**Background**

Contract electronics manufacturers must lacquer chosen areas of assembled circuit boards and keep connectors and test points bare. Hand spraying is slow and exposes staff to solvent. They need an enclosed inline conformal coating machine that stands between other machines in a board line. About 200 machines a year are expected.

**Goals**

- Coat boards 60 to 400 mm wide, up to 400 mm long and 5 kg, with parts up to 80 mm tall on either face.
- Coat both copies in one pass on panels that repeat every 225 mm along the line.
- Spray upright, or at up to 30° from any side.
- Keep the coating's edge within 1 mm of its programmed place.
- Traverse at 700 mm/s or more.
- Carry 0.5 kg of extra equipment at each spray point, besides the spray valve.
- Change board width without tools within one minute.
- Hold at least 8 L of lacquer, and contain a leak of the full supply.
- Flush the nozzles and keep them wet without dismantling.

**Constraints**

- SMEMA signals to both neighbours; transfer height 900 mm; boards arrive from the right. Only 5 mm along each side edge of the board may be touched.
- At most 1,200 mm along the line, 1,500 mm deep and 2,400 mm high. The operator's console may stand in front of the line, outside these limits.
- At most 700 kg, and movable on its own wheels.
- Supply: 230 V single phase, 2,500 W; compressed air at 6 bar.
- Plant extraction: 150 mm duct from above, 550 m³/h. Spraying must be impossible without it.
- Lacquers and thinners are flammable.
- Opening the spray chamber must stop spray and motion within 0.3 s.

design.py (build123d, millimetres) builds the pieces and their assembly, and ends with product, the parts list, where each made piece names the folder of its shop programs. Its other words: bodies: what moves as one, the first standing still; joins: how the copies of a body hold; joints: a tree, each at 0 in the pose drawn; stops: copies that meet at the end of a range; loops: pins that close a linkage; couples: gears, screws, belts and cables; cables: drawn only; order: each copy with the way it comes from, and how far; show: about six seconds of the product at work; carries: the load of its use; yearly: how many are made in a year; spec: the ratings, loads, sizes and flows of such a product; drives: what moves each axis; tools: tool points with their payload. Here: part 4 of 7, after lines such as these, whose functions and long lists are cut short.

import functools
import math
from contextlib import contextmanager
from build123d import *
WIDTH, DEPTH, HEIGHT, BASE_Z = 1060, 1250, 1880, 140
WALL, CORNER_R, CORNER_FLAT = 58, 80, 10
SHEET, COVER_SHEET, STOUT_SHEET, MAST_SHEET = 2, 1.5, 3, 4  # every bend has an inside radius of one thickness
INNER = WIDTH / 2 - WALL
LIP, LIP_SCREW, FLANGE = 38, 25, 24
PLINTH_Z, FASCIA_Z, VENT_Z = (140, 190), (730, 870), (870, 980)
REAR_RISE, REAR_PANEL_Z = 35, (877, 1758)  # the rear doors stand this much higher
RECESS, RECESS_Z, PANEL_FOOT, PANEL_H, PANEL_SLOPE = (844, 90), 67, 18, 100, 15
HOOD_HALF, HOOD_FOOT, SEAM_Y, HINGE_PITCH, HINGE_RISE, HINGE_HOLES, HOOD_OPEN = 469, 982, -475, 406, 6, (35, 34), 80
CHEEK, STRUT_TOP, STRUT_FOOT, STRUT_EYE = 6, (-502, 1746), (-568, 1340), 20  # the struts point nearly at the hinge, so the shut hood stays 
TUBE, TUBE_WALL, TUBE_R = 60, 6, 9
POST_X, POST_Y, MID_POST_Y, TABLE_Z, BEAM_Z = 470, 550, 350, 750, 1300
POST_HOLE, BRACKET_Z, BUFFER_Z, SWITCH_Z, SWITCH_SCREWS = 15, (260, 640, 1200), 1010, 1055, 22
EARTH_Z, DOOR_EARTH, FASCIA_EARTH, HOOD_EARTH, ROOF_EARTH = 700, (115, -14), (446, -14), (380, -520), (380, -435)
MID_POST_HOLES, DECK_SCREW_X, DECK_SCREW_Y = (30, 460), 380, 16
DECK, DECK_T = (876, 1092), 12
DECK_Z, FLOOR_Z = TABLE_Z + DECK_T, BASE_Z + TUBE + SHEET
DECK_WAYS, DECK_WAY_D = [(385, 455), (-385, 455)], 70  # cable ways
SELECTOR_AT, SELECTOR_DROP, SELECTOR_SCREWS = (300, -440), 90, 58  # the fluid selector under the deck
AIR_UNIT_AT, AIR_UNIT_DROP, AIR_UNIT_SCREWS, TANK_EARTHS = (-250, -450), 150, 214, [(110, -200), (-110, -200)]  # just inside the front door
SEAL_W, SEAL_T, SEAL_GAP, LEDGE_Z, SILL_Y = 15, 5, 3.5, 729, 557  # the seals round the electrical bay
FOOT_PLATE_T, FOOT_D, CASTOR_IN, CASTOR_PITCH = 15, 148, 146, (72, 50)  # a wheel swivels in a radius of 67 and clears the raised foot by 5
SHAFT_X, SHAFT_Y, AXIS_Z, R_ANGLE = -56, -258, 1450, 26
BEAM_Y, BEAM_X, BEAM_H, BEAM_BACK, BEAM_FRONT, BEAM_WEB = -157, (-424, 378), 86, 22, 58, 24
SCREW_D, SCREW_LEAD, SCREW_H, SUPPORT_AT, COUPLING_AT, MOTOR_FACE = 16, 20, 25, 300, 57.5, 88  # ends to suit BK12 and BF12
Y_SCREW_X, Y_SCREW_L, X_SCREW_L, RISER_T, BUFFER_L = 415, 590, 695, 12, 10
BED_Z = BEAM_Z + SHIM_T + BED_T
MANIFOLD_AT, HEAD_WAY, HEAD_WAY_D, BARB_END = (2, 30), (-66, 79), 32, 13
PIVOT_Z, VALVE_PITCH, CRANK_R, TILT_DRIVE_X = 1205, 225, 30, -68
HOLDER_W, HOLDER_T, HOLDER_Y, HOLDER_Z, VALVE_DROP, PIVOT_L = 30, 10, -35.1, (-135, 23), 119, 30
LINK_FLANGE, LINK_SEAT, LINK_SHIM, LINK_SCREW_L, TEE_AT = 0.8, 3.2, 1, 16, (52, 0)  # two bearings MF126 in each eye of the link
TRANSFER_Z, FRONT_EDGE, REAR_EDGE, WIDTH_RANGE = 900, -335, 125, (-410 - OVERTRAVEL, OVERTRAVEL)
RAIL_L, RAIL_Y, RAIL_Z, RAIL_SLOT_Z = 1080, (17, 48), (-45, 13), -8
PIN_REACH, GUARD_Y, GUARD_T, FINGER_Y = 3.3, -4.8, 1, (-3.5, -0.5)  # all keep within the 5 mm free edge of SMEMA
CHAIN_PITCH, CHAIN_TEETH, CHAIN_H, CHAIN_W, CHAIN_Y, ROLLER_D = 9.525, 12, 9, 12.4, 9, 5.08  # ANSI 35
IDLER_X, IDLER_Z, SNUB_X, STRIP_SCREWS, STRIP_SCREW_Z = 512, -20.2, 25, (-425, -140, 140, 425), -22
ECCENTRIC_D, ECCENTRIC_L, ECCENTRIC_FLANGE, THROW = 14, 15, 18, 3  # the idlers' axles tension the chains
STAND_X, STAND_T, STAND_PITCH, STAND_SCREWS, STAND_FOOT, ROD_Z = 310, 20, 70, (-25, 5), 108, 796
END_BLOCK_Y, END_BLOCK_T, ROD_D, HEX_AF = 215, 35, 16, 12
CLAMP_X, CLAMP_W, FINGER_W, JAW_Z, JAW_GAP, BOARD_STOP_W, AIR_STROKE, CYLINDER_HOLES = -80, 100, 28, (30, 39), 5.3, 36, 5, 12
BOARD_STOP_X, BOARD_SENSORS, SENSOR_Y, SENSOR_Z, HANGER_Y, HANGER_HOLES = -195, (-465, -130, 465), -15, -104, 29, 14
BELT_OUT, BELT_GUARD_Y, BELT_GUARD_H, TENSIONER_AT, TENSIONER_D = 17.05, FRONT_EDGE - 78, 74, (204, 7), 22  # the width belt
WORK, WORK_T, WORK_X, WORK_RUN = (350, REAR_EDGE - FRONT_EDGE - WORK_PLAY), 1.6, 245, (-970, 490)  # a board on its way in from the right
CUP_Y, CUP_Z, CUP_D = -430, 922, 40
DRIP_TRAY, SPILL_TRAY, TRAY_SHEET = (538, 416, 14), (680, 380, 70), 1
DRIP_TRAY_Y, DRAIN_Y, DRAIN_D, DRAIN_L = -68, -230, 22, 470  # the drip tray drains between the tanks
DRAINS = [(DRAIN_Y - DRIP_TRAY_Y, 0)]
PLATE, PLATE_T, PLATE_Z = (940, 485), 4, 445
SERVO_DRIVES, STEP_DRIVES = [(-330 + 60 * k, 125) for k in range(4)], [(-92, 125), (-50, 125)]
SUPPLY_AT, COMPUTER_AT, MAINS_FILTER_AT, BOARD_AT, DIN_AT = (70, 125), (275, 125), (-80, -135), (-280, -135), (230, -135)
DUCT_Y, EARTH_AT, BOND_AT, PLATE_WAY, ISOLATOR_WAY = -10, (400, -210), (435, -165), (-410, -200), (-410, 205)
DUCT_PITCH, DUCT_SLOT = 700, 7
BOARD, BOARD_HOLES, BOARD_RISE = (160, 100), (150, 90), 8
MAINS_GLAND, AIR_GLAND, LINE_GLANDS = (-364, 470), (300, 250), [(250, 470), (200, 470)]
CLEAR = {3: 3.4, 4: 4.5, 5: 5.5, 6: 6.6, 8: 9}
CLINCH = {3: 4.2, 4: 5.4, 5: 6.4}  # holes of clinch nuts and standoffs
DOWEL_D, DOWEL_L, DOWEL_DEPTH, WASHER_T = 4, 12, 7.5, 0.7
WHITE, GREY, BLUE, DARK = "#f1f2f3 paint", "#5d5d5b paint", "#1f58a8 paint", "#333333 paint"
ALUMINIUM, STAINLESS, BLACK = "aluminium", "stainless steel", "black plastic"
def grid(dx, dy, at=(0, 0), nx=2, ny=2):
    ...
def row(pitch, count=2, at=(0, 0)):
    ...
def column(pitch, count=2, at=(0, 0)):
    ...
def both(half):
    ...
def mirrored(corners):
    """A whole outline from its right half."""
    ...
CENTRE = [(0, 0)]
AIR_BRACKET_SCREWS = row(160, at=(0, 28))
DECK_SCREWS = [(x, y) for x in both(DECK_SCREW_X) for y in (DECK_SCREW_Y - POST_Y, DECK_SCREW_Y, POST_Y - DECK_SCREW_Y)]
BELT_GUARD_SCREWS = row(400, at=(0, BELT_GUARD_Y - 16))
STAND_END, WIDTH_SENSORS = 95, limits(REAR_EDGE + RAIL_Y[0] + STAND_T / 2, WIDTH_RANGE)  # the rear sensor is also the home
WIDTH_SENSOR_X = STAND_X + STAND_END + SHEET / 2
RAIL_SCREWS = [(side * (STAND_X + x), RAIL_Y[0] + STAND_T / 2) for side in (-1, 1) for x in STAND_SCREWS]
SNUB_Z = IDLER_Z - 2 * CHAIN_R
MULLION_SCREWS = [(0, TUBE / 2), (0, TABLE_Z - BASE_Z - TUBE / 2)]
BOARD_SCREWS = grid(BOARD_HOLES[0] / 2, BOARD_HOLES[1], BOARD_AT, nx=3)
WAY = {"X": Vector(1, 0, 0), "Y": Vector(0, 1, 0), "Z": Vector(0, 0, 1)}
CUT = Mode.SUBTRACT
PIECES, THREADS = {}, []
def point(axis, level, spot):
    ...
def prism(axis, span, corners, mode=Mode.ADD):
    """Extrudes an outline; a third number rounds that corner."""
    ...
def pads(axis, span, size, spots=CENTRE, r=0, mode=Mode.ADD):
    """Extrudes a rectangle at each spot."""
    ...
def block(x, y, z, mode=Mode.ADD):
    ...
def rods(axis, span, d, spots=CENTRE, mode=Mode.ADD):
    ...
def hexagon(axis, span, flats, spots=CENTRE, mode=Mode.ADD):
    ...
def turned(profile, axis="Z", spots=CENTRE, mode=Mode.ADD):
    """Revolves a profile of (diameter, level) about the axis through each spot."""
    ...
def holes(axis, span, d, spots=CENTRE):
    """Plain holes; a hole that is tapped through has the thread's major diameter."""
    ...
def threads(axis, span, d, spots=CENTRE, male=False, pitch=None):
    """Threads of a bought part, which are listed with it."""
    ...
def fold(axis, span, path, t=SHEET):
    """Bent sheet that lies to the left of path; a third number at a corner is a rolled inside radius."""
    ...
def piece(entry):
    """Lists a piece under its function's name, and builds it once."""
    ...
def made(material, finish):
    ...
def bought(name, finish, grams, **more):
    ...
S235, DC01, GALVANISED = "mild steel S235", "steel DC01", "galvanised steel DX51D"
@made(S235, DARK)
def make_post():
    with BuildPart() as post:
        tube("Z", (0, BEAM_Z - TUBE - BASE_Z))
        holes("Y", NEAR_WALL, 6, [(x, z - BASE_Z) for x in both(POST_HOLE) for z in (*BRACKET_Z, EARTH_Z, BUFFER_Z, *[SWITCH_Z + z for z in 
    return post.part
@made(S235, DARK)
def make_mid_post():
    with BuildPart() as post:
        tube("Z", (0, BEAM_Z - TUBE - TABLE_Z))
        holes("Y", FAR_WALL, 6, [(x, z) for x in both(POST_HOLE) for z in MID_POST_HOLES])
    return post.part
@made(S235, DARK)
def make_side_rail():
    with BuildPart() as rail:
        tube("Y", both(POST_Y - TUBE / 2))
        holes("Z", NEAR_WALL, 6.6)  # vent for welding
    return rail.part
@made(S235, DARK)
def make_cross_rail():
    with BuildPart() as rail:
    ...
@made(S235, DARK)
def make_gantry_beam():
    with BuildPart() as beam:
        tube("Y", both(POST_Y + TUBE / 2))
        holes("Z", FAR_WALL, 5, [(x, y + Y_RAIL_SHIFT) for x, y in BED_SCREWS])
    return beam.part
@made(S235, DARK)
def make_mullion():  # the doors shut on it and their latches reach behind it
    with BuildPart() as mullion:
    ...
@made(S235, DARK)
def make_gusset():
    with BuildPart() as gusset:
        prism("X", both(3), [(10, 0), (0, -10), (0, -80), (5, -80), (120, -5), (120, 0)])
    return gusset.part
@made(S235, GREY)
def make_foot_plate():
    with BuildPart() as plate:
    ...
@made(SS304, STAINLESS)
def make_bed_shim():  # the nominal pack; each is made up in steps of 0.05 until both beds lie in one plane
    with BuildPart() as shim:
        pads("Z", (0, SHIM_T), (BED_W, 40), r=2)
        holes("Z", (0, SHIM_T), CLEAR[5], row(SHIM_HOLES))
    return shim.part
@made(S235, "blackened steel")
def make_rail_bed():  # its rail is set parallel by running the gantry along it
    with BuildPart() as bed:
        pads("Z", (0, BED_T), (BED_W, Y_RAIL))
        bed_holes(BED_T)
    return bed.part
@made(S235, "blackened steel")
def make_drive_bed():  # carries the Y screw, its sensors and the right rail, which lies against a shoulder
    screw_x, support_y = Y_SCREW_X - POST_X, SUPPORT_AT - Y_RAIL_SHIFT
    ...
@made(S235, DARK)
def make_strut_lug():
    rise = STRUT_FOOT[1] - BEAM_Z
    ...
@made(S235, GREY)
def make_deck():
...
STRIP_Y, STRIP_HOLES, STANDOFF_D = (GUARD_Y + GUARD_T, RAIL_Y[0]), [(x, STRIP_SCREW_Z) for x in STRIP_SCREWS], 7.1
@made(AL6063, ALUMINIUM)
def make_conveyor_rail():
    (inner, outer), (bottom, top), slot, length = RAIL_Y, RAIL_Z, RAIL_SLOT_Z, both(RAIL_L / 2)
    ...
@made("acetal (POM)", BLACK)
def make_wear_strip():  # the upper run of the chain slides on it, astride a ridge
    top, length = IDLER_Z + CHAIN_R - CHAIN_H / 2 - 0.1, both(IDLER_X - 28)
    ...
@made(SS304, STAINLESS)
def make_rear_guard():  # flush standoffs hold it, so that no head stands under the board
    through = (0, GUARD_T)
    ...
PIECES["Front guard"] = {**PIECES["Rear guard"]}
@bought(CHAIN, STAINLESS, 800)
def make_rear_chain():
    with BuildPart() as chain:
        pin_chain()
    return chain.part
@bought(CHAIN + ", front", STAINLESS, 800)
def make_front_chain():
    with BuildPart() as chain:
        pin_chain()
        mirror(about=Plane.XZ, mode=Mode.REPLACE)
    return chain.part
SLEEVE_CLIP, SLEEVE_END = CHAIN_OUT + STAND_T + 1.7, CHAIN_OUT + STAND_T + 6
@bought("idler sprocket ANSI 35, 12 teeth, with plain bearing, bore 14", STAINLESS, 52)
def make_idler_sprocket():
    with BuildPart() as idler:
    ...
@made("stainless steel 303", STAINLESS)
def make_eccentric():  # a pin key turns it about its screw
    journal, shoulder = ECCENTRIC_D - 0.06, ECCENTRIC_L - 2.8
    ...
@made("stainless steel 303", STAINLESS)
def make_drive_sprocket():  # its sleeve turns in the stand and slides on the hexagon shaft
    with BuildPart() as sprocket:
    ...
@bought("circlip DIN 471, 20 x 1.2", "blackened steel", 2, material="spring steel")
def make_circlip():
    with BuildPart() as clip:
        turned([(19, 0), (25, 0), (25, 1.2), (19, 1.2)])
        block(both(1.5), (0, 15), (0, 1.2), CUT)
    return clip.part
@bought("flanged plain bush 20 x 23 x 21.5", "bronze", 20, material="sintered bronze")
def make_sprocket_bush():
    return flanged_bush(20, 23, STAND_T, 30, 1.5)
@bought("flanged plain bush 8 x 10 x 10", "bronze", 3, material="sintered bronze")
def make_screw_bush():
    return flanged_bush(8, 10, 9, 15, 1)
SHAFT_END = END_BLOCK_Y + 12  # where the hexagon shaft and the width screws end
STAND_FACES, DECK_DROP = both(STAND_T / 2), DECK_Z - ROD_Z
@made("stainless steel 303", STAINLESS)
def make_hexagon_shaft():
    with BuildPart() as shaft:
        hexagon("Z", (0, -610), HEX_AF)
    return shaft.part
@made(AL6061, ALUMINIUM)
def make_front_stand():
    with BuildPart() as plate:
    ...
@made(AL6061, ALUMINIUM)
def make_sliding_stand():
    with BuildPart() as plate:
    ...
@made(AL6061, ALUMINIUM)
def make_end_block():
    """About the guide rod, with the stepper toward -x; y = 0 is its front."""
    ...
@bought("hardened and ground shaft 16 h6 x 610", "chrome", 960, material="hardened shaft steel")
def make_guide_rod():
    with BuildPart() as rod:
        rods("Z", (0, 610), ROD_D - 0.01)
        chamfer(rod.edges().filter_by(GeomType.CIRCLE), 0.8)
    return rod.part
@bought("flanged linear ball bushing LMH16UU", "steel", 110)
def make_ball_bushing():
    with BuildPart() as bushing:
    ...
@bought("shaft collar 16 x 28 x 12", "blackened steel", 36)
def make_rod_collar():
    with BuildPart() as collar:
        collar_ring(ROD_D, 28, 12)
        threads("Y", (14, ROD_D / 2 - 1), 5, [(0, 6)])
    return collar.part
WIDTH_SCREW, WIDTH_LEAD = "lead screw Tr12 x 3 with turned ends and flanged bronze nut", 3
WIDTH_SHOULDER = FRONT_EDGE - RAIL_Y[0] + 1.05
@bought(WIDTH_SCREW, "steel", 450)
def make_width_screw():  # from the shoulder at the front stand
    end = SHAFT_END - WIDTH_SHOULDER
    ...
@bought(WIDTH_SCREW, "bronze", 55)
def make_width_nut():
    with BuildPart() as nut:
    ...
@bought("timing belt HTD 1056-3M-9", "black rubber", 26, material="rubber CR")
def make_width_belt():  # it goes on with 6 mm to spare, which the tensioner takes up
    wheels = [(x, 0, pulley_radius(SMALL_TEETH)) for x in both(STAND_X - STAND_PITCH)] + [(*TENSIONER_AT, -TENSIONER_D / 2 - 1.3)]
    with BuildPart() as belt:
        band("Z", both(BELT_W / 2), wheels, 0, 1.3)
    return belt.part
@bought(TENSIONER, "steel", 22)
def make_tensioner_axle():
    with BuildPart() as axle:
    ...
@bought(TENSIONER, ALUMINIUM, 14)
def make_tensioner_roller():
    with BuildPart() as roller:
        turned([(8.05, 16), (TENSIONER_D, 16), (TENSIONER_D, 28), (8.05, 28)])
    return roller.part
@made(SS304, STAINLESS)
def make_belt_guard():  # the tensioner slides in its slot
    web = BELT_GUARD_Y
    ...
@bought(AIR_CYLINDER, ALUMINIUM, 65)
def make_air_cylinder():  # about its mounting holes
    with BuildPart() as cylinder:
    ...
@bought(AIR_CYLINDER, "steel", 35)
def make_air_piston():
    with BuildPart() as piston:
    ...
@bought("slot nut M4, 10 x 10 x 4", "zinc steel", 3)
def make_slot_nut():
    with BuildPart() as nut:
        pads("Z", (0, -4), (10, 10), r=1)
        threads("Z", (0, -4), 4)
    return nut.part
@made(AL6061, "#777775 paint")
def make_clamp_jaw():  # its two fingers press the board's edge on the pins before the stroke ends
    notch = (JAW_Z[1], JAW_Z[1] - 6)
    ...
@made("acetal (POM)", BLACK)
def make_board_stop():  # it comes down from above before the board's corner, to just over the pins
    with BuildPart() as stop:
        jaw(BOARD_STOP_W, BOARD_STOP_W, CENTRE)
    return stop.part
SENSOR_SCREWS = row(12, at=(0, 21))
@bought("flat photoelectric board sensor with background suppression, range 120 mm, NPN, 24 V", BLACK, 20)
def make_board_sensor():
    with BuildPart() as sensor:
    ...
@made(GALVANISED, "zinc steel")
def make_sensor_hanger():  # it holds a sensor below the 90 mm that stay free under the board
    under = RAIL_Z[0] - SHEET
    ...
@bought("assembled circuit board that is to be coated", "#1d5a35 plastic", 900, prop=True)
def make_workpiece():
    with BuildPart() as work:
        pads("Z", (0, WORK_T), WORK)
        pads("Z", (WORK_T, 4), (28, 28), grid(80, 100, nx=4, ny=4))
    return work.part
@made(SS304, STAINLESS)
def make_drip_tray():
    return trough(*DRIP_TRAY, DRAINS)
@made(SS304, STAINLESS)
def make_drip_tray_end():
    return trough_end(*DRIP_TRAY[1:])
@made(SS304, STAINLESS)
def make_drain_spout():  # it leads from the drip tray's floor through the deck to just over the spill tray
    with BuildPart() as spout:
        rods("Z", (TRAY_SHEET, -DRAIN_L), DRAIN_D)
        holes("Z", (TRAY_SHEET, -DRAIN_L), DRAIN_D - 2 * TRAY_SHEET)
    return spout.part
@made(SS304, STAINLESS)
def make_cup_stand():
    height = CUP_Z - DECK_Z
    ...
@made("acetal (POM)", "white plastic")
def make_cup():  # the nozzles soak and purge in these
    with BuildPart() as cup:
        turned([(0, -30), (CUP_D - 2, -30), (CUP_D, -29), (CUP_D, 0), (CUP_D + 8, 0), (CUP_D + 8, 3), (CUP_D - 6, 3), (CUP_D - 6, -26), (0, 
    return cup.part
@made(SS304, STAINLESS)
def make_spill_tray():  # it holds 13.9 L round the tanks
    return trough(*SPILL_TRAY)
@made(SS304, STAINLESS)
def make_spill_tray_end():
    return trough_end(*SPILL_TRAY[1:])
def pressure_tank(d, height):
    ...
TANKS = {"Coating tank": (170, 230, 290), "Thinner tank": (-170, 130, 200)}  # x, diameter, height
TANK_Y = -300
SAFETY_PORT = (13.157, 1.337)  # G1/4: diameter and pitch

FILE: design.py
@bought("stainless pressure tank 10 L, 0.6 MPa", STAINLESS, 9000)
def make_coating_tank():
    return pressure_tank(*TANKS["Coating tank"][1:])


@bought("stainless pressure tank 2 L, 0.6 MPa", STAINLESS, 3200)
def make_thinner_tank():
    return pressure_tank(*TANKS["Thinner tank"][1:])


@bought("safety valve G1/4, set and sealed at 0.6 MPa", STAINLESS, 85)
def make_safety_valve():  # the tanks have no margin over the supply
    with BuildPart() as valve:
        hexagon("Z", (0, 8), 19)
        rods("Z", (8, 40), 17)
        threads("Z", (0, -9), SAFETY_PORT[0], male=True, pitch=SAFETY_PORT[1])
    return valve.part


SELECTOR = "stainless three-way selector valve, PTFE seats, quarter turn with detent, on its bracket"


@bought(SELECTOR, STAINLESS, 420)
def make_selector_valve():  # it gives both spray valves coating, or thinner to flush them
    with BuildPart() as valve:
        pads("Z", (5, -25), (40, 40), r=3)
        block(both(17), (20, SELECTOR_DROP), (-25, -21))
        block(both(38), (SELECTOR_DROP - 4, SELECTOR_DROP), (-25, 9))
        holes("Y", (SELECTOR_DROP - 4, SELECTOR_DROP), CLEAR[6], row(SELECTOR_SCREWS))
        hexagon("Z", (-25, -37), 10, row(20, at=(0, -10)) + [(0, 10)])  # unions for 4 mm tube: the inlets below, the outlet above
        quarter_turn_socket()
    return valve.part


@bought(SELECTOR, BLACK, 12)
def make_selector_lever():
    with BuildPart() as lever:
        quarter_turn_stem()
        pads("Z", (5.2, 17), (14, 50), [(0, 15)], 5)
    return lever.part


@bought("air preparation unit G1/4: filter, spring-return dump valve 24 V, pressure switch, two relieving tank regulators, two 5/2 valves", "#c8c8c4 plastic", 1400)
def make_air_unit():
    with BuildPart() as unit:
        pads("Z", (0, 4), (230, 30), r=3)
        pads("Z", (4, 54), (190, 44), r=4)
        rods("Y", (22, 62), 32, row(60, 3, (0, 30)))
        rods("Y", (-22, -95), 38, [(0, 30)])
        rods("Z", (54, 68), 38, row(60, 3))
        holes("Z", (0, 4), CLEAR[4], row(AIR_UNIT_SCREWS))
    return unit.part


@made(S235, DARK)
def make_air_bracket():  # hangs the air unit under the deck
    with BuildPart() as bracket:
        fold("X", both(AIR_UNIT_SCREWS / 2 + 10), [(45, 0), (0, 0), (0, -AIR_UNIT_DROP - 18)], MAST_SHEET)
        holes("Z", (0, -MAST_SHEET), CLEAR[6], AIR_BRACKET_SCREWS)
        holes("Y", (0, MAST_SHEET), 4, row(AIR_UNIT_SCREWS, at=(0, -AIR_UNIT_DROP)))
    return bracket.part


# ================================================================ electrical bay
def cased_unit(name):
    """A unit on a foot plate with a screw above and below, and its sockets on the front."""
    width, height, depth = UNITS[name][0]
    pads("Z", (0, 4), (width, height + 24), r=2)
    pads("Z", (4, depth), (width, height), r=2)
    holes("Z", (0, 4), CLEAR[4], column(height + 14))
    pads("Z", (depth, depth + 8), (12, 20), SOCKETS[name], 1)


UNITS = {"Servo drive": ((42, 150, 125), SERVO_DRIVES), "Stepper drive": ((30, 110, 76), STEP_DRIVES), "Power supply": ((86, 125, 128), [SUPPLY_AT]),
         "Computer": ((240, 150, 80), [COMPUTER_AT]), "Mains filter": ((58, 90, 45), [MAINS_FILTER_AT])}
SOCKETS = {"Servo drive": column(28, 5), "Stepper drive": column(36, 3), "Power supply": column(72), "Computer": row(36, 6, (0, -55)), "Mains filter": column(60)}
UNIT_SCREWS = [s for size, spots in UNITS.values() for at in spots for s in column(size[1] + 14, at=at)]
DIN_SCREWS, DUCT_SCREWS = row(360, at=DIN_AT), row(DUCT_PITCH, at=(0, DUCT_Y))
PLATE_FIXINGS = [(x, BASE_Z + TUBE + z - PLATE_Z) for x in both(POST_X - POST_HOLE) for z in MID_POST_HOLES]


@made(GALVANISED, "zinc steel")
def make_electrical_plate():  # with the header and the wall ribs it is the bulkhead between the electrics and the tanks
    through = (0, -PLATE_T)
    with BuildPart() as plate:
        pads("Z", through, PLATE, r=4)
        holes("Z", through, CLEAR[6], PLATE_FIXINGS)
        holes("Z", through, 4, UNIT_SCREWS + DIN_SCREWS + DUCT_SCREWS)
        holes("Z", through, CLINCH[3], BOARD_SCREWS)
        holes("Z", through, 6, [EARTH_AT, BOND_AT])
        holes("Z", through, 40, [PLATE_WAY])
        holes("Z", through, 16.3, [ISOLATOR_WAY])
    return plate.part


FRAME_X, FRAME_Y, BULKHEAD_Y = POST_X + TUBE / 2, POST_Y + TUBE / 2, MID_POST_Y + TUBE / 2
RIB_W = WIDTH / 2 - SHEET - FRAME_X - SEAL_GAP


@made(DC01, DARK)
def make_bay_header():  # closes the bulkhead up to the deck
    with BuildPart() as header:
        block(both(POST_X - TUBE / 2), (-SHEET, 0), (-TUBE - 18, 0))
    return header.part


@made(DC01, WHITE)
def make_wall_rib():  # closes the bulkhead out to the wall
    with BuildPart() as rib:
        prism("Y", both(SHEET / 2), mirrored([(RIB_W / 2, BASE_Z + SHEET, SHEET), (RIB_W / 2, LEDGE_Z - SHEET / 2)]))
    return rib.part


@made(DC01, WHITE)
def make_wall_ledge():  # roofs the gap between frame and wall beside the bay; x = 0 is the wall
    front, back, lip = MID_POST_Y - SHEET / 2, DEPTH / 2 - SHEET, 2 * SHEET + 0.3 - WALL
    with BuildPart() as ledge:
        prism("Z", both(SHEET / 2), [(0, front), (0, back, SHEET), (lip, back, SHEET), (lip, FRAME_Y + 1), (-RIB_W, FRAME_Y + 1, 8), (-RIB_W, front)])
    return ledge.part


@made(DC01, GREY)
def make_rear_sill():  # roofs the gap behind the frame
    top, between = FASCIA_Z[0] + REAR_RISE + 2 * SHEET, POST_X - TUBE / 2 - 1
    back = DEPTH / 2 - FLANGE + 5
    with BuildPart() as sill:
        fold("X", both(between), [(back, top), (SILL_Y - SHEET / 2, top), (SILL_Y - SHEET / 2, TABLE_Z + SEAL_GAP)])
        block(both(INNER - 3), (FRAME_Y + 1, back), (top - SHEET, top))
    return sill.part


SEAL = "closed-cell NBR sealing tape 15 x 5, self-adhesive"


@bought(SEAL + ", 800 long", "black rubber", 9, material="foam")
def make_wall_seal():
    half = SEAL_W / 2
    with BuildPart() as tape:
        block(both(SEAL_T / 2), (MID_POST_Y - half, MID_POST_Y + half), (BASE_Z + 4, LEDGE_Z))
        block(both(SEAL_T / 2), (MID_POST_Y - half, FRAME_Y - TUBE_R), (LEDGE_Z - half, LEDGE_Z + half))
    return tape.part


@bought(SEAL + ", 880 long", "black rubber", 10, material="foam")
def make_sill_seal():
    with BuildPart() as tape:
        pads("Z", (0, SEAL_T), (2 * POST_X - TUBE, SEAL_W))
    return tape.part


@bought(SEAL + ", 140 long", "black rubber", 2, material="foam")
def make_deck_tape():  # stuck over the slit beside the deck
    with BuildPart() as tape:
        block(both(SEAL_W / 2), (BULKHEAD_Y, FRAME_Y - TUBE), (0, SEAL_T))
    return tape.part


@bought("servo drive 230 V 400 W, 2.8 A rated, 10 A peak, EtherCAT, safe torque off", "#2b2d30 plastic", 900)
def make_servo_drive():
    size = UNITS["Servo drive"][0]
    with BuildPart() as drive:
        cased_unit("Servo drive")
        pads("Y", both(size[1] / 2), (16, 5), column(10, 8, (size[0] / 2, 55)), mode=CUT)  # cooling fins
    return drive.part


@bought("closed-loop stepper drive 24 V 4 A", "#2b2d30 plastic", 280)
def make_stepper_drive():
    with BuildPart() as drive:
        cased_unit("Stepper drive")
    return drive.part


@bought("power supply 230 V to 24 V 20 A", ALUMINIUM, 1500)
def make_power_supply():
    with BuildPart() as supply:
        cased_unit("Power supply")
    return supply.part


@bought("fanless industrial PC with EtherCAT and CANopen motion and I/O card, 24 V 45 W", "#3a3d42 paint", 3200)
def make_computer():
    size = UNITS["Computer"][0]
    with BuildPart() as computer:
        cased_unit("Computer")
        pads("Z", (size[2], size[2] - 10), (6, 110), row(12, 18, (0, 20)), mode=CUT)  # cooling fins
    return computer.part


@bought("mains filter 230 V 16 A", "zinc steel", 450)
def make_mains_filter():
    with BuildPart() as unit:
        cased_unit("Mains filter")
    return unit.part


@bought("top-hat rail EN 60715, 35 x 7.5 x 380", "zinc steel", 125)
def make_din_rail():
    with BuildPart() as rail:
        prism("X", both(190), mirrored([(13.5, 0), (13.5, 6.5), (17.5, 6.5), (17.5, 7.5), (12.5, 7.5), (12.5, 1)]))
        holes("Z", (0, 1), CLEAR[4], row(360))
    return rail.part


RAIL_UNITS = {"Breaker": ((36, 82, 70), [95]), "Contactor": ((45, 78, 88), [45, -5]), "Safety relay": ((45, 100, 112), [-51]),
              "Terminal block": ((44, 66, 48), [145, -98]), "Fuse block": ((44, 66, 48), [-145])}


def rail_unit(name):
    """A unit that snaps on the top-hat rail."""
    width, height, depth = RAIL_UNITS[name][0]
    with BuildPart() as unit:
        prism("X", both(width / 2), mirrored([(17.6, 7.5), (17.6, 6.45), (17, 6.45), (17.8, 3), (19, 3), (19, 20), (20.5, 20), (20.5, 3), (height / 2, 3), (height / 2, depth - 18), (22, depth - 18), (22, depth)]))
        holes("Z", (depth - 18, depth - 24), 4, grid(width / 2, height / 2 + 22))  # terminal screws
    return unit.part


@bought("circuit breaker 2-pole 230 V 16 A, curve C, with residual current trip", "#dcdcd8 plastic", 220, material="PA6")
def make_breaker():
    return rail_unit("Breaker")


@bought("contactor 3-pole 18 A, coil 24 V 3 W", "#55585c plastic", 380, material="PA6")
def make_contactor():
    return rail_unit("Contactor")


@bought("two-channel safety relay 24 V 4 W, two instant and four off-delayed contacts of 8 A", "yellow plastic", 350, material="PA6")
def make_safety_relay():
    return rail_unit("Safety relay")


@bought("terminal block, 8 ways, 24 A", "grey plastic", 90, material="PA6")
def make_terminal_block():
    return rail_unit("Terminal block")


@bought("fused terminal block 24 V, four fuses 5 x 20 and a 0 V bar", BLACK, 100, material="PA6")
def make_fuse_block():
    return rail_unit("Fuse block")


@bought("wiring duct 40 x 40 x 800", "grey plastic", 260, material="PVC")
def make_wiring_duct():  # its floor is slotted
    with BuildPart() as duct:
        prism("X", both(400), mirrored([(20, 0), (20, 40), (18, 40), (18, 2)]))
        with BuildSketch():
            with Locations(*row(DUCT_PITCH)):
                SlotOverall(DUCT_SLOT, CLEAR[4])
        extrude(amount=2, mode=CUT)
    return duct.part


@made("FR4", "green plastic")
def make_interface_board():
    with BuildPart() as board:
        pads("Z", (0, 1.6), BOARD)
        holes("Z", (0, 1.6), 3.2, grid(BOARD_HOLES[0] / 2, BOARD_HOLES[1], nx=3))
    return board.part


@bought("cable gland M16x1.5 with strain relief", BLACK, 12, material="PA6")
def make_gland():
    with BuildPart() as gland:
        hexagon("Z", (0, 5), 22)
        turned([(0, 5), (21, 5), (21, 18), (15, 23), (0, 23)])
        threads("Z", (0, -9), 16, male=True, pitch=1.5)
        holes("Z", (-9, 23), 10)
    return gland.part


@bought("gland nut M16x1.5", BLACK, 2, material="PA6")
def make_gland_nut():
    return panel_nut(16, 22, 1.5)


def grommet(d, grip, membrane=False):
    with BuildPart() as ring:
        turned([(d - 6, 2), (d + 8, 2), (d + 8, 0), (d, 0), (d, -grip), (d + 1.4, -grip), (d - 1, -grip - 3), (d - 6, -grip - 3)])
        if membrane:
            rods("Z", (0.5, 2), d)
    return ring.part


@bought("multi-cable membrane grommet IP65 for a 70 mm hole", "black rubber", 22, material="rubber NBR")
def make_deck_grommet():
    return grommet(DECK_WAY_D, DECK_T, membrane=True)


@bought("multi-cable membrane grommet IP65 for a 40 mm hole", "black rubber", 7, material="rubber NBR")
def make_plate_grommet():
    return grommet(40, PLATE_T, membrane=True)


@bought("rubber grommet for a 32 mm hole", "black rubber", 4, material="rubber NBR")
def make_head_grommet():
    return grommet(HEAD_WAY_D, COVER_SHEET)


# ================================================================ standard fasteners
@functools.cache
def make_cap_screw(d, length):
    head, key = {3: (5.5, 2.5), 4: (7, 3), 5: (8.5, 4), 6: (10, 5), 8: (13, 6)}[d]
    with BuildPart() as screw:
        turned([(0, -length), (d, -length), (d, 0), (head, 0), (head, d), (0, d)])
        hexagon("Z", (d, d / 2), key, mode=CUT)
    return screw.part


@functools.cache
def make_button_screw(d, length):
    head, height, key = 1.9 * d, 0.55 * d, {3: 2, 4: 2.5, 5: 3, 6: 4}[d]
    with BuildPart() as screw:
        turned([(0, -length), (d, -length), (d, 0), (head, 0), (0.9 * head, 0.45 * height), (d, height), (0, height)])
        hexagon("Z", (height, 0.3 * height), key, mode=CUT)
    return screw.part


@functools.cache
def make_set_screw(d, length):
    with BuildPart() as screw:
        turned([(0, -length), (d - 1, -length), (d, 0.5 - length), (d, 0), (0, 0)])
        hexagon("Z", (0, -2), d / 2, mode=CUT)
    return screw.part


@functools.cache
def make_stud(d, length):
    with BuildPart() as stud:
        rods("Z", (0, length), d)
    return stud.part


@piece({"bought": f"ISO2338 {DOWEL_D}x{DOWEL_L}"})
def make_dowel():
    with BuildPart() as dowel:
        rods("Z", (0, DOWEL_L), DOWEL_D)
        chamfer(dowel.edges().filter_by(GeomType.CIRCLE), 0.4)
    return dowel.part


def plain_nut(d, flats, height):
    with BuildPart() as nut:
        hexagon("Z", (0, height), flats)
        turned([(d, 0), (flats, 0), (1.3 * flats, 0.15 * flats), (1.3 * flats, height), (d, height)], mode=Mode.INTERSECT)
    return nut.part


@piece({"bought": "ISO4032 M4"})
def make_stud_nut():
    return plain_nut(4, 7, 3.2)


@piece({"bought": "ISO4035 M5"})
def make_fitting_nut():
    return plain_nut(5, 8, 2.5)


@piece({"bought": "ISO4032 M6"})
def make_earth_nut():
    return plain_nut(6, 10, 5.2)


@bought("toothed lock washer DIN 6798 A 6.4", "zinc steel", 0.3)
def make_toothed_washer():
    with BuildPart() as washer:
        turned([(6.4, 0), (11, 0), (11, WASHER_T), (6.4, WASHER_T)])
    return washer.part


@bought("crimped ring lug M6 for the earth wire, 2.5 mm2", "zinc steel", 2, material="copper")
def make_earth_lug():
    with BuildPart() as lug:
        rods("Z", (0, 1), 12)
        block((0, -18), both(2.5), (0, 1))
        rods("X", (-10, -18), 5, [(0, 3)])
        holes("Z", (0, 1), 6.4)
    return lug.part


@piece({"bought": "ISO4035 M20"})
def make_foot_nut():
    return plain_nut(20, 30, 10)


@piece({"bought": "ISO7040 M5"})
def make_motor_nut():
    return plain_nut(5, 8, 6.2)


@piece({"bought": "ISO7040 M6"})
def make_pivot_nut():
    return plain_nut(6, 10, 7)


@piece({"bought": "ISO7040 M8"})
def make_thrust_nut():
    return plain_nut(8, 13, 9.2)


def clinch_nut(d, body, height):
    with BuildPart() as nut:
        turned([(d, -0.9), (CLINCH[d], -0.9), (CLINCH[d], 0), (body, 0), (body, height), (d, height)])
    return nut.part


@piece({"bought": "CLINCH M5"})
def make_large_clinch_nut():
    return clinch_nut(5, 8.7, 2)


@piece({"bought": "CLINCH M4"})
def make_medium_clinch_nut():
    return clinch_nut(4, 7.9, 2)


@piece({"bought": "CLINCH M3"})
def make_small_clinch_nut():
    return clinch_nut(3, 6.3, 1.5)


@piece({"bought": "STANDOFF M3x12"})
def make_standoff():
    with BuildPart() as standoff:
        turned([(3, 0), (4.2, 0), (4.2, 12), (3, 12)])
    return standoff.part


@piece({"bought": "STANDOFF M4x16"})
def make_guard_standoff():
    with BuildPart() as standoff:
        turned([(4, 0), (STANDOFF_D, 0), (STANDOFF_D, 16), (4, 16)])
    return standoff.part


def shoulder_screw(d, length, size, thread):
    """z = 0 is the shoulder's seat."""
    with BuildPart() as screw:
        turned([(0, 0), (d - 0.02, 0), (d - 0.02, length + 0.1), (d + 4, length + 0.1), (d + 4, length + 3), (0, length + 3)])
        threads("Z", (0, -thread), size, male=True)
        hexagon("Z", (length + 3, length + 0.5), d / 2, mode=CUT)
    return screw.part


@bought("low-head shoulder screw 6 x 16, M5", "steel", 6)
def make_shoulder_screw():  # its shoulder stays off the floor of its hole, so the head clamps the inner rings
    return shoulder_screw(6, LINK_SCREW_L, 5, 7)


@bought("low-head shoulder screw 8 x 20, M6", "steel", 11)
def make_strut_screw():
    return shoulder_screw(8, STRUT_EYE, 6, 6)

@bought("low-head shoulder screw 8 x 30, M6", "steel", 16)
def make_pivot_screw():
    return shoulder_screw(8, PIVOT_L, 6, 12)


# ================================================================ layout: where each copy stands, in the order of assembly
PLACES, EARTHS, BODIES, ORDER = {}, {}, {"frame": []}, []
JOINS, JOINTS, STOPS, LOOPS, COUPLES, DRIVES, TOOLS = [], [], [], [], [], [], []
BENCHES, CARRIERS = [ORDER], ["frame"]

FLIP, TO_FRONT = Rot(0, 180, 0), Rot(90, 0, 0)  # FLIP turns a piece's z down; the TO_ ones turn its z that way, and its y up
TO_RIGHT, TO_REAR, TO_LEFT = (Rot(0, 0, angle) * TO_FRONT for angle in (90, 180, 270))
FLOOR = Location()
FRONT, REAR = Pos(0, -DEPTH / 2, 0) * TO_FRONT, Pos(0, DEPTH / 2, 0) * TO_REAR
ROOF = Pos(0, 0, HEIGHT)
BAY = Pos(0, MID_POST_Y + TUBE / 2 + PLATE_T, PLATE_Z) * TO_REAR
AIR_UNIT = Pos(*AIR_UNIT_AT, TABLE_Z - AIR_UNIT_DROP) * TO_FRONT
CONTROLS = FRONT * Pos(0, FASCIA_Z[0] + PANEL_FOOT, -SHEET) * Rot(-PANEL_SLOPE, 0, 0)
Y_DRIVE = Pos(Y_SCREW_X, SUPPORT_AT, BED_Z + RISER_T) * Rot(0, 0, 90)
BEAM = Pos(0, BEAM_Y, AXIS_Z) * TO_FRONT
X_DRIVE = BEAM * Pos(SUPPORT_AT, 0, 0)
HEAD = Pos(SHAFT_X, SHAFT_Y, AXIS_Z)
TOOL = Pos(SHAFT_X, SHAFT_Y, PIVOT_Z) * Rot(0, 0, R_ANGLE)
FRONT_RAIL, REAR_RAIL = Pos(0, FRONT_EDGE, TRANSFER_Z) * Rot(0, 0, 180), Pos(0, REAR_EDGE, TRANSFER_Z)


def where(place, x=0, y=0, z=0):
    return [round(v, 3) for v in (place * Pos(x, y, z)).position]


def toward(place, way):
    """The direction of an axis of place, such as "-Y"."""
    tip = WAY[way[1]] * (1 if way[0] == "+" else -1)
    return [round(v, 6) for v in (place * Pos(tip)).position - place.position]


def moves(place, *shifts):
    """Straight moves that are given along the axes of place."""
    return [[round(v, 3) for v in (place * Pos(shift)).position - place.position] for shift in shifts]


def at_spots(place, way, level, spots=CENTRE):
    """Places whose z points the given way, on the plane square to it."""
    turn = {"+X": TO_RIGHT, "-X": TO_LEFT, "+Y": TO_REAR, "-Y": TO_FRONT, "+Z": FLOOR, "-Z": FLIP}[way]
    return [place * Pos(point(way[1], level, spot)) * turn for spot in spots]


UP, DOWN, FORWARD, BACK, LEFT, RIGHT = (toward(FLOOR, way) for way in ("+Z", "-Z", "-Y", "+Y", "-X", "+X"))


def copy_of(name, place, body=None):
    PLACES.setdefault(name, []).append(place)
    copy = f"{name}-{len(PLACES[name])}"
    BODIES.setdefault(body or CARRIERS[-1], []).append(copy)
    return copy


def step(copies, way, travel, **how):
    BENCHES[-1].append({"put": copies, **(how or {"from": way, "travel": travel})})
    return copies


def fit(name, place, way=None, travel=60, body=None, **how):
    """Fits one copy, or a list of them. It comes along its own z unless a way is given."""
    if isinstance(place, list):
        return step([copy_of(name, p, body) for p in place], way or toward(place[0], "+Z"), travel, **how)
    return fit(name, [place], way, travel, body, **how)[0]


def unit(place, parts, way=None, travel=60, **how):
    """Fits the parts of one bought unit in one step: names, or (name, body), or (name, body, offset)."""
    parts = [(p,) if isinstance(p, str) else p for p in parts]
    return step([copy_of(p[0], place * p[2] if p[2:] else place, *p[1:2]) for p in parts], way or toward(place, "+Z"), travel, **how)

def fasteners(kind, d, length, places, way="+Z", travel=0, **how):
    name = f"{kind} M{d}x{length}"
    standard = {"Cap screw": "ISO4762", "Button screw": "ISO7380", "Set screw": "ISO4026", "Stud": "STUD"}[kind]
    PIECES[name] = {"bought": f"{standard} M{d}x{length}", **({"finish": GREY} if kind == "Stud" else {})}  # only a stud's head takes its panel's paint
    return fit(name, places, toward(places[0], way), travel or length + 5, **how)


def cap_screws(d, length, *seat, **how):
    return fasteners("Cap screw", d, length, at_spots(*seat), **how)


def button_screws(d, length, *seat, **how):
    return fasteners("Button screw", d, length, at_spots(*seat), **how)


def set_screw(d, length, place, shaft, z):
    return fasteners("Set screw", d, length, at_spots(place, "+Y", shaft / 2 + length, [(0, z)]))


def studs(sheet, length, place, spots, d=4):
    """Flush-head studs, pressed in from a panel's face."""
    # all studs and clinch nuts of a panel go in before it is coated; the order lists them beside what they hold
    join(fasteners("Stud", d, length, at_spots(place, "-Z", 0, spots), "-Z"), sheet, "press")


def clinch_nuts(sheet, d, *seat, **how):
    join(fit({3: "Small", 4: "Medium", 5: "Large"}[d] + " clinch nut", at_spots(*seat), **how), sheet, "press")


def earth_point(name, place, sheet=None, t=SHEET, screw=8):
    """A lug on a toothed washer, with its tail toward -x: on a stud of its own in a sheet, or under a screw of its own."""
    if sheet:
        studs(sheet, 12, place * Pos(0, 0, -t) * FLIP, CENTRE, 6)
    EARTHS[name] = place * Pos(0, 0, WASHER_T)
    fit("Toothed washer", place, travel=20)
    fit("Earth lug", EARTHS[name], travel=20)
    if sheet:
        fit("Earth nut", EARTHS[name] * Pos(0, 0, 1), travel=20)
    else:
        button_screws(6, screw, EARTHS[name], "+Z", 1)


def dowels(host, *seat):
    join(fit("Dowel", [place * Pos(0, 0, -DOWEL_L / 2) for place in at_spots(*seat)], travel=20), host, "press")


def join(these, those, how):
    listed = [[c] if isinstance(c, str) else c for c in (these, those)]
    JOINS.extend([a, b, how] for a in listed[0] for b in listed[1])
    return these


def joint(name, kind, on, moves, place, axis="+Z", **more):
    JOINTS.append({"name": name, "type": kind, "on": on, "moves": moves, "at": where(place), "axis": toward(place, axis), **more})


def rotor(name, on, place, axis="+Z"):
    joint(name, "hinge", on, name, place, axis)


def couple(follows, drive, between, **more):
    COUPLES.append({"follows": follows, "drive": drive, "between": between, **more})


def stop(name, value, *between):
    STOPS.append({"joint": name, "at": value, "between": list(between)})


@contextmanager
def bench(name, way=None, travel=80, **how):
    """What is fitted inside is built aside, and then goes in as one."""
    BENCHES.append([])
    yield
    ORDER.append({"group": name, "steps": BENCHES.pop()})
    step(["@" + name], way, travel, **how)


@contextmanager
def on(body):
    """What is fitted inside moves with this body."""
    CARRIERS.append(body)
    yield
    CARRIERS.pop()


def hand_control(name, kind, place, fixed, moving, ends, *way):
    """A bought knob or button that keeps each of its two settings."""
    parts = unit(place, [fixed, (moving, name)], *way)
    joint(name, kind, "frame", name, place, range=ends, holds_by=parts)
    for end in ends:
        stop(name, end, *parts[::-1])


def welded_tray(name, length, place, support, *way, drains=(), **how):
    """Both ends are TIG welded on all round, and the tray is tested with water."""
    with bench(name.lower(), *way, **how):
        tray = fit(name, place)
        for end in (place, place * Rot(0, 0, 180)):
            join(fit(f"{name} end", end * Pos(length / 2, 0, 0), toward(end, "+X")), tray, "weld")
        for spot in drains:
            join(fit("Drain spout", place * Pos(*spot), DOWN), tray, "weld")
    return join(tray, support, "rests")


def build_frame():
    sides, levels = (-1, 1), (BASE_Z + TUBE / 2, TABLE_Z - TUBE / 2)
    corners = {(sx, sy): Pos(sx * POST_X, sy * POST_Y, BASE_Z) * Rot(0, 0, 90 + 90 * sy) for sx in sides for sy in sides}
    posts, rails, beams = {}, {}, {}
    for sx in sides:
        x = sx * POST_X
        with bench(f"{'left' if sx < 0 else 'right'} frame", RIGHT):
            beams[sx] = beam = fit("Gantry beam", Pos(x, 0, BEAM_Z - TUBE / 2) * Rot(0, 0, 90 - 90 * sx))
            for sy in sides:
                posts[sx, sy] = join(fit("Post", corners[sx, sy], DOWN), beam, "weld")
            upper = join(fit("Mid post", Pos(x, MID_POST_Y, TABLE_Z), DOWN), beam, "weld")
            ends = [posts[sx, sy] for sy in sides]
            rails[sx, 1] = join(fit("Side rail", Pos(x, 0, levels[1]), RIGHT, 80), ends + [upper], "weld")
            lower = join(fit("Mid post", Pos(x, MID_POST_Y, BASE_Z + TUBE), DOWN), rails[sx, 1], "weld")
            rails[sx, 0] = join(fit("Side rail", Pos(x, 0, levels[0]), DOWN, 80), ends + [lower], "weld")
            for post, y, turn in ((ends[0], TUBE / 2 - POST_Y, 0), (upper, MID_POST_Y - TUBE / 2, 180)):
                join(fit("Gusset", Pos(x - sx * 15, y, BEAM_Z - TUBE) * Rot(0, 0, turn), RIGHT), [post, beam], "weld")
            for sy in sides:
                join(fit("Foot plate", corners[sx, sy], DOWN), posts[sx, sy], "weld")
            join(fit("Strut lug", Pos(sx * (HOOD_HALF - CHEEK / 2), *STRUT_FOOT)), beam, "weld")
        if sx < 0:
            cross = {(sy, k): fit("Cross rail", Pos(0, sy * POST_Y, levels[k]) * Rot(0, 0, 180 * (sy > 0)), RIGHT) for sy in (-1, 0, 1) for k in (0, 1)}
    join(fit("Bay header", Pos(0, BULKHEAD_Y, TABLE_Z), UP, 90), [rails[sx, 1] for sx in sides], "weld")
    for (sy, k), rail in cross.items():
        join(rail, [posts[sx, sy] if sy else rails[sx, k] for sx in sides], "weld")  # all frame seams are MAG fillet welds
    for sx in sides:
        join(fit("Wall seal", Pos(sx * (FRAME_X + SEAL_T / 2), 0, 0), [sx, 0, 0]), rails[sx, 1], "glue")
    join(fit("Sill seal", Pos(0, SILL_Y, TABLE_Z)), cross[1, 1], "glue")
    under = BASE_Z - FOOT_PLATE_T
    for k, (sx, sy) in enumerate(corners):
        castor = Pos(sx * POST_X, sy * (POST_Y - CASTOR_IN), under)
        unit(castor, ["Castor fork", ("Castor wheel", f"castor wheel {k + 1}", Pos(0, *CASTOR_AXLE))], DOWN)
        rotor(f"castor wheel {k + 1}", "frame", castor * Pos(0, *CASTOR_AXLE), "+X")  # the fork swivels too
        cap_screws(8, 16, castor, "-Z", -4, grid(*CASTOR_PITCH))
        with bench(f"foot {k + 1}", DOWN):
            unit(Pos(sx * POST_X, sy * POST_Y, 0), ["Foot", "Foot pad"])
            fit("Foot nut", Pos(sx * POST_X, sy * POST_Y, under) * FLIP, UP, 90)
    for end, face, bonded, tail in (("front", FRONT, "fascia", -90), ("rear", REAR, "plate", 90)):
        post_face = face * Pos(0, EARTH_Z, POST_Y + TUBE / 2 - DEPTH / 2)
        for hand, side in (("left", -1), ("right", 1)):
            earth_point(f"{end} {hand} door post", post_face * Pos(side * (POST_X - POST_HOLE), 0) * Rot(0, 0, 90 - 90 * side))
        earth_point(f"{bonded} post", post_face * Pos(POST_X + POST_HOLE, 0) * Rot(0, 0, tail))
    fit("Floor sheet", Pos(0, 0, FLOOR_Z), path=[[0, 0, 30], [0, -1200, 0]])
    button_screws(6, 10, FLOOR, "+Z", FLOOR_Z, DECK_SCREWS)
    glands = [MAINS_GLAND, AIR_GLAND, *LINE_GLANDS]
    fit("Gland", at_spots(FLOOR, "-Z", FLOOR_Z - SHEET, glands))
    fit("Gland nut", at_spots(FLOOR, "+Z", FLOOR_Z, glands))


def build_bays():
    with bench("electrical plate", path=[[0, 20, 0], [1000, 0, 0]]):
        plate = fit("Electrical plate", BAY)
        join(fit("Standoff", at_spots(BAY, "+Z", -PLATE_T, BOARD_SCREWS), FORWARD, 20), plate, "press")
        earth_point("mains", BAY * Pos(*EARTH_AT), plate, PLATE_T)
        earth_point("plate", BAY * Pos(*BOND_AT) * Rot(0, 0, 90), plate, PLATE_T)
        join(fit("Plate grommet", at_spots(BAY, "+Z", 0, [PLATE_WAY])), plate, "snap")
        fit("Gland", at_spots(BAY, "+Z", 0, [ISOLATOR_WAY]))
        fit("Gland nut", at_spots(BAY, "-Z", -PLATE_T, [ISOLATOR_WAY]))
    cap_screws(6, 10, BAY, "+Z", 0, PLATE_FIXINGS, travel=40)
    fit("Wiring duct", BAY * Pos(0, DUCT_Y))
    button_screws(4, 6, BAY, "+Z", 2, DUCT_SCREWS)
    rail = fit("Din rail", BAY * Pos(*DIN_AT))
    button_screws(4, 6, BAY, "+Z", 1, DIN_SCREWS)
    for name, (_, spots) in UNITS.items():
        fit(name, at_spots(BAY, "+Z", 0, spots))
    button_screws(4, 8, BAY, "+Z", 4, UNIT_SCREWS)
    for name, (_, spots) in RAIL_UNITS.items():
        join(fit(name, [BAY * Pos(DIN_AT[0] + x, DIN_AT[1]) for x in spots]), rail, "snap")
    fit("Interface board", BAY * Pos(*BOARD_AT, BOARD_RISE))
    button_screws(3, 8, BAY, "+Z", BOARD_RISE + 1.6, BOARD_SCREWS)
    tray = welded_tray("Spill tray", SPILL_TRAY[0], Pos(0, TANK_Y, FLOOR_Z), "Floor sheet-1", path=[[0, 0, 20], [900, 0, 0]])
    for name, (x, d, height) in TANKS.items():
        join(fit(name, Pos(x, TANK_Y, FLOOR_Z + TRAY_SHEET), path=[[0, 0, 75], [0, -450, 0]]), tray, "rests")
        earth_point(name, Pos(x, TANK_Y, FLOOR_Z + TRAY_SHEET + height) * Rot(0, 0, -90))
        fit("Safety valve", Pos(x, TANK_Y - d / 4, FLOOR_Z + TRAY_SHEET + height))
    for face in (FRONT, REAR):
        mullion = face * Pos(0, BASE_Z, POST_Y + TUBE / 2 + 10 - DEPTH / 2)
        fit("Mullion", mullion)
        cap_screws(6, 10, mullion, "+Z", -8, MULLION_SCREWS)
    with bench("deck", path=[[0, 0, 30], [0, -1200, 0]]):
        deck = fit("Deck", Pos(0, 0, TABLE_Z))
        for name, place in zip(TANKS, at_spots(FLOOR, "-Z", TABLE_Z, TANK_EARTHS)):
            earth_point(f"{name} deck", place * Rot(0, 0, 90))
    cap_screws(6, 20, FLOOR, "+Z", DECK_Z, DECK_SCREWS)
    join(fit("Deck grommet", at_spots(FLOOR, "+Z", DECK_Z, DECK_WAYS)), deck, "snap")
    join(fit("Deck tape", at_spots(FLOOR, "+Z", TABLE_Z, row(DECK[0] + SEAL_W))), deck, "glue")
    hanger = Pos(*AIR_UNIT_AT, TABLE_Z)
    fit("Air bracket", hanger, DOWN)
    cap_screws(6, 12, hanger, "-Z", -MAST_SHEET, AIR_BRACKET_SCREWS, travel=200)
    fit("Air unit", AIR_UNIT)
    button_screws(4, 8, AIR_UNIT, "+Z", 4, row(AIR_UNIT_SCREWS))
    selector = Pos(*SELECTOR_AT, TABLE_Z - SELECTOR_DROP) * TO_FRONT
    hand_control("selector", "hinge", selector, "Selector valve", "Selector lever", [0, 90], DOWN, 110)
    cap_screws(6, 12, selector, "-Y", SELECTOR_DROP - 4, row(SELECTOR_SCREWS), travel=120)


def y_flag(place):
    """A sensor flag that hangs on a face which looks to the right."""
    flag = place * TO_RIGHT * Rot(0, 0, 180)
    fit("Y flag", flag)
    button_screws(3, 8, flag, "+Z", SHEET, row(10))


def y_sensors(x, ys, level):
    spots = [(x, y) for y in ys]
    fit("Axis sensor", [place * Rot(0, 0, 90) for place in at_spots(FLOOR, "+Z", level, spots)])
    cap_screws(3, 10, FLOOR, "+Z", level + 5, spots)


def build_rail(name, rail, body, hand, driver):
    """A rail on its stands, with chain, guard and clamp. hand is -1 for the front rail, whose own x points left."""
    inward = toward(rail, "-Y")
    with bench(f"{name} rail", UP):
        fit("Conveyor rail", rail)
        air_jaw(f"{name} clamp", "Clamp jaw", rail * Pos(hand * CLAMP_X, 0, 0), body)
        if hand < 0:
            air_jaw("board stop", "Board stop", rail * Pos(-BOARD_STOP_X, 0, 0), body)
            for k, x in enumerate(BOARD_SENSORS):
                hanger, sensor = rail * Pos(-x, 0, 0), rail * Pos(-x, SENSOR_Y, SENSOR_Z)
                with bench(f"board sensor {k + 1}", DOWN):
                    clinch_nuts(fit("Sensor hanger", hanger), 3, sensor, "-Z", -SHEET, SENSOR_SCREWS)
                    fit("Board sensor", sensor, travel=20)
                    button_screws(3, 10, sensor, "+Z", 5, SENSOR_SCREWS)
                button_screws(4, 8, hanger, "-Z", RAIL_Z[0] - SHEET, row(HANGER_HOLES, at=(0, HANGER_Y)))
    cap_screws(5, 65, rail, "+Z", RAIL_Z[1] - 5, RAIL_SCREWS)
    idlers = {}
    for title, x, z in (("exit", -IDLER_X, IDLER_Z), ("entry", IDLER_X, IDLER_Z), ("snub", -STAND_X - SNUB_X, SNUB_Z)):
        axle, idler = rail * Pos(hand * x, CHAIN_Y, z) * TO_FRONT, f"{name} {title} idler"
        idlers[idler] = fit("Idler sprocket", axle, body=idler)
        seat = axle * Pos(0, 0, CHAIN_Y - RAIL_Y[0])
        fit("Eccentric", seat, travel=25)
        button_screws(5, 25, seat, "+Z", ECCENTRIC_L, [(0, -THROW)])
        rotor(idler, body, Pos(axle.position), "+Y")
    fit("Wear strip", rail, inward)
    chain = fit(f"{name.capitalize()} chain", Pos(rail.position), in_place="opened")
    for idler, copy in idlers.items():
        couple(idler, driver[0], [copy, driver[1]], belt=chain, crossed="snub" in idler)
    with bench(f"{name} guard", inward):
        guard = fit(f"{name.capitalize()} guard", rail * Pos(0, GUARD_Y, 0))
        join(fit("Guard standoff", at_spots(rail, "+Y", GUARD_Y, STRIP_HOLES), inward, 25), guard, "press")
    cap_screws(4, 45, rail, "+Y", RAIL_Y[1], STRIP_HOLES)


def air_jaw(name, plate, on_rail, body):
    """A cylinder on the rail's slot, with the jaw or stop that it lowers."""
    place = on_rail * Pos(0, RAIL_Y[1], RAIL_SLOT_Z)
    for nut in at_spots(place, "+Y", -2, row(CYLINDER_HOLES)):
        fit("Slot nut", nut, toward(place, "+X"), 640)
    parts = unit(place, ["Air cylinder", ("Air piston", name)], toward(place, "+Y"))
    cap_screws(4, 16, place, "+Y", 10, row(CYLINDER_HOLES))
    with on(name):
        fit(plate, on_rail)
        cap_screws(4, 12, place, "+Z", 42, row(20, at=(0, 7.5)))
    joint(name, "slide", body, name, place * Pos(17.5, 7.5, 0), range=[-AIR_STROKE, 0])
    for end in (-AIR_STROKE, 0):
        stop(name, end, *parts[::-1])
    DRIVES.append({"joint": name, "by": parts, "rated": 50, "peak": 60, "speed": 100})  # 100 mm2 at 0.5 MPa


def drive_sprocket(stand, rail, hand, body):
    place = rail * Pos(-hand * (STAND_X + STAND_PITCH), CHAIN_Y, ROD_Z - TRANSFER_Z) * TO_REAR
    join(fit("Sprocket bush", place * Pos(0, 0, RAIL_Y[0] + STAND_T - CHAIN_Y)), stand, "press")
    sprocket = fit("Drive sprocket", place, toward(place, "-Z"), body=body)
    join(fit("Circlip", place * Pos(0, 0, SLEEVE_CLIP + 0.05), body=body), sprocket, "snap")
    return sprocket


def build_conveyor():
    def along(x, y):
        return Pos(x, y, ROD_Z) * TO_REAR
    sides = {"left": -1, "right": 1}
    front, rear, back = FRONT_EDGE - RAIL_Y[0], REAR_EDGE + RAIL_Y[0] + STAND_T, END_BLOCK_Y + END_BLOCK_T
    welded_tray("Drip tray", DRIP_TRAY[0], Pos(0, DRIP_TRAY_Y, DECK_Z) * Rot(0, 0, 90), "Deck-1", UP, 500, drains=DRAINS)
    y_sensors(WIDTH_SENSOR_X, WIDTH_SENSORS, DECK_Z)
    joint("width", "slide", "frame", "rear rail", along(STAND_X, rear), range=list(WIDTH_RANGE), after={"workpiece": WORK_RUN[0]})
    pulleys = {}
    for name, side in sides.items():
        x, screw_x, screw_body, turn = side * STAND_X, side * (STAND_X - STAND_PITCH), f"{name} width screw", Rot(0, 0, 90 - 90 * side)
        place = Pos(x, front - STAND_T / 2, ROD_Z) * turn
        with bench(f"{name} front stand", UP):
            fixed = fit("Front stand", place)
            for seat in (along(screw_x, front), along(screw_x, front - STAND_T) * FLIP):
                join(fit("Screw bush", seat), fixed, "press")
            if side < 0:
                front_sprocket = drive_sprocket(fixed, FRONT_RAIL, -1, "drive shaft")
        cap_screws(6, 25, place, "+Z", DECK_DROP + 15, row(2 * STAND_FOOT), travel=120)
        fit("Guide rod", along(x, front - 16))
        collars = [along(x, rear - 43 + WIDTH_RANGE[0]), along(x, rear + 6 + WIDTH_RANGE[1])]
        near = fit("Rod collar", collars[0], travel=560)
        set_screw(5, 6, collars[0], ROD_D, 6)
        with bench(f"{name} sliding stand", BACK, 160), on("rear rail"):
            sliding = fit("Sliding stand", Pos(x, rear - STAND_T / 2, ROD_Z) * turn)
            bushing = fit("Ball bushing", along(x, rear))
            cap_screws(4, 16, along(x, rear), "+Z", 6, row(38))
            nut, screw = unit(along(screw_x, rear), ["Width nut", ("Width screw", screw_body, Pos(0, 0, WIDTH_SHOULDER - rear))], travel=590)
            cap_screws(4, 16, along(screw_x, rear), "+Z", 6, row(28))
            if side < 0:
                rear_sprocket = drive_sprocket(sliding, REAR_RAIL, 1, "rear sprocket")
            else:
                y_flag(Pos(x + STAND_END, rear - STAND_T / 2, ROD_Z))
        far = fit("Rod collar", collars[1], travel=100)
        set_screw(5, 6, collars[1], ROD_D, 6)
        rotor(screw_body, "frame", along(screw_x, front))
        with on(screw_body):
            pulley = Pos(screw_x, front - STAND_T - BELT_OUT, ROD_Z) * TO_FRONT
            pulleys[name] = fit("Small pulley", pulley)
            set_screw(4, 6, pulley, 7, -11.5)  # on the flat
            fit("Thrust nut", pulley * Pos(0, 0, 7))  # it takes the screw's pull, and sets its end float
        motor_x, driven = x - STAND_PITCH, "drive shaft" if side < 0 else screw_body
        joint_at = along(motor_x, SHAFT_END + 1)
        with on(driven):
            if side < 0:
                shaft = fit("Hexagon shaft", along(motor_x, SHAFT_END), travel=570)
            fit("Transport coupling" if side < 0 else "Width coupling", joint_at)
            set_screw(4, 6, joint_at, HEX_AF if side < 0 else 7, -9)
        place = Pos(x, END_BLOCK_Y, ROD_Z)
        with bench(f"{name} end block", path=[[0, 60, 0], [-240 * side, 0, 0]]):
            end = fit("End block", place)
            if side < 0:
                join(fit("Screw bush", along(screw_x, END_BLOCK_Y) * FLIP), end, "press")
            motor = unit(along(motor_x, back) * FLIP, ["Stepper", ("Stepper rotor", driven)], BACK)
            cap_screws(4, 12, along(motor_x, back), "+Z", 5, STEPPER_SCREWS)
        cap_screws(6, 50, place, "+Z", DECK_DROP + 40, row(2 * STAND_FOOT, at=(0, END_BLOCK_T / 2)), travel=90)
        set_screw(5, 16, along(x, END_BLOCK_Y), ROD_D, 10)
        with on(driven):
            set_screw(4, 6, joint_at, 7, 9)
        DRIVES.append({"joint": "transport", "by": motor, "rated": 1.2, "peak": 1.35, "speed": 2360} if side < 0 else
                      {"joint": "width", "by": motor, "rated": 700, "peak": 790, "speed": 15})  # a stepper has no overload; the chains stall at 73 N
    for end, collar in zip(WIDTH_RANGE, (near, far)):
        stop("width", end, bushing, collar)
    belt = fit("Width belt", Pos(0, front - STAND_T - BELT_OUT, ROD_Z) * TO_FRONT, in_place="wound")
    tensioner = Pos(TENSIONER_AT[0], BELT_GUARD_Y + SHEET, ROD_Z + TENSIONER_AT[1]) * TO_REAR
    with bench("belt guard", FORWARD):
        fit("Belt guard", Pos(0, 0, DECK_Z))
        _, roller = unit(tensioner, ["Tensioner axle", ("Tensioner roller", "tensioner")])
        button_screws(6, 10, tensioner, "-Z", -SHEET)
    rotor("tensioner", "frame", tensioner * Pos(0, 0, 22))
    button_screws(6, 10, FLOOR, "+Z", DECK_Z + SHEET, BELT_GUARD_SCREWS)
    couple("right width screw", "width", [screw, nut], ratio=-360 / WIDTH_LEAD, unit=True)
    couple("left width screw", "right width screw", [pulleys["left"], pulleys["right"]], belt=belt)  # its nut drives the rail as the right one does
    couple("tensioner", "right width screw", [roller, pulleys["right"]], belt=belt, crossed=True)
    joint("transport", "hinge", "frame", "drive shaft", along(-STAND_X - STAND_PITCH, front))
    rotor("rear sprocket", "rear rail", along(-STAND_X - STAND_PITCH, rear))
    couple("rear sprocket", "transport", [rear_sprocket, shaft], ratio=1)  # no gears: the sprocket slides on the hexagon and turns with it
    build_rail("front", FRONT_RAIL, "frame", -1, ("transport", front_sprocket))
    with on("rear rail"):
        build_rail("rear", REAR_RAIL, "rear rail", 1, ("rear sprocket", rear_sprocket))
    work = Pos(WORK_X, (FRONT_EDGE + REAR_EDGE) / 2, TRANSFER_Z)
    fit("Workpiece", work, RIGHT, WORK_RUN[1], "workpiece")
    joint("workpiece", "slide", "frame", "workpiece", work, "+X", range=list(WORK_RUN), comes_out=True, lifts_off=True)
    cups = Pos(0, CUP_Y, DECK_Z)
    stand = fit("Cup stand", cups)
    button_screws(6, 10, cups, "+Z", SHEET, row(200, at=(0, -55)))
    join(fit("Cup", at_spots(cups, "+Z", CUP_Z - DECK_Z, PIVOTS)), stand, "rests")


def conveyed(distance):
    """The board and the chains move together."""
    return {"workpiece": distance, "transport": round(360 * distance / CHAIN_TEETH / CHAIN_PITCH)}


def screw_ends(axis, drive, length, body):
    """Both supports with their bearings and buffers; gives the buffers."""
    line, turning = drive * Pos(0, 0, SCREW_H), f"{axis} screw"
    journal = line * Pos(-length - 2, 0, 0) * TO_LEFT
    near = fit("End buffer", line * Pos(-length, 0, 0), toward(drive, "-X"), 40, body)
    unit(journal, [("Floating outer ring", body), ("Floating inner ring", turning)])
    join(fit("Retaining clip", journal * Pos(0, 0, 8.02), toward(journal, "-X"), 20, turning), f"{axis} screw-1", "snap")
    join(near, fit("Floating support", drive * Pos(-length, 0, 0), toward(drive, "-X"), 90, body), "glue")
    with bench(f"{axis} fixed support", toward(drive, "+X"), 90), on(body):
        support, _ = unit(drive, ["Fixed support", ("Fixed bearing", turning, Pos(0, 0, SCREW_H))])
        far = join(fit("End buffer", line * Pos(-BUFFER_L, 0, 0)), support, "glue")
    fit("Lock nut", line * Pos(30, 0, 0) * TO_RIGHT, body=turning)
    rotor(turning, body, line, "+X")
    return near, far
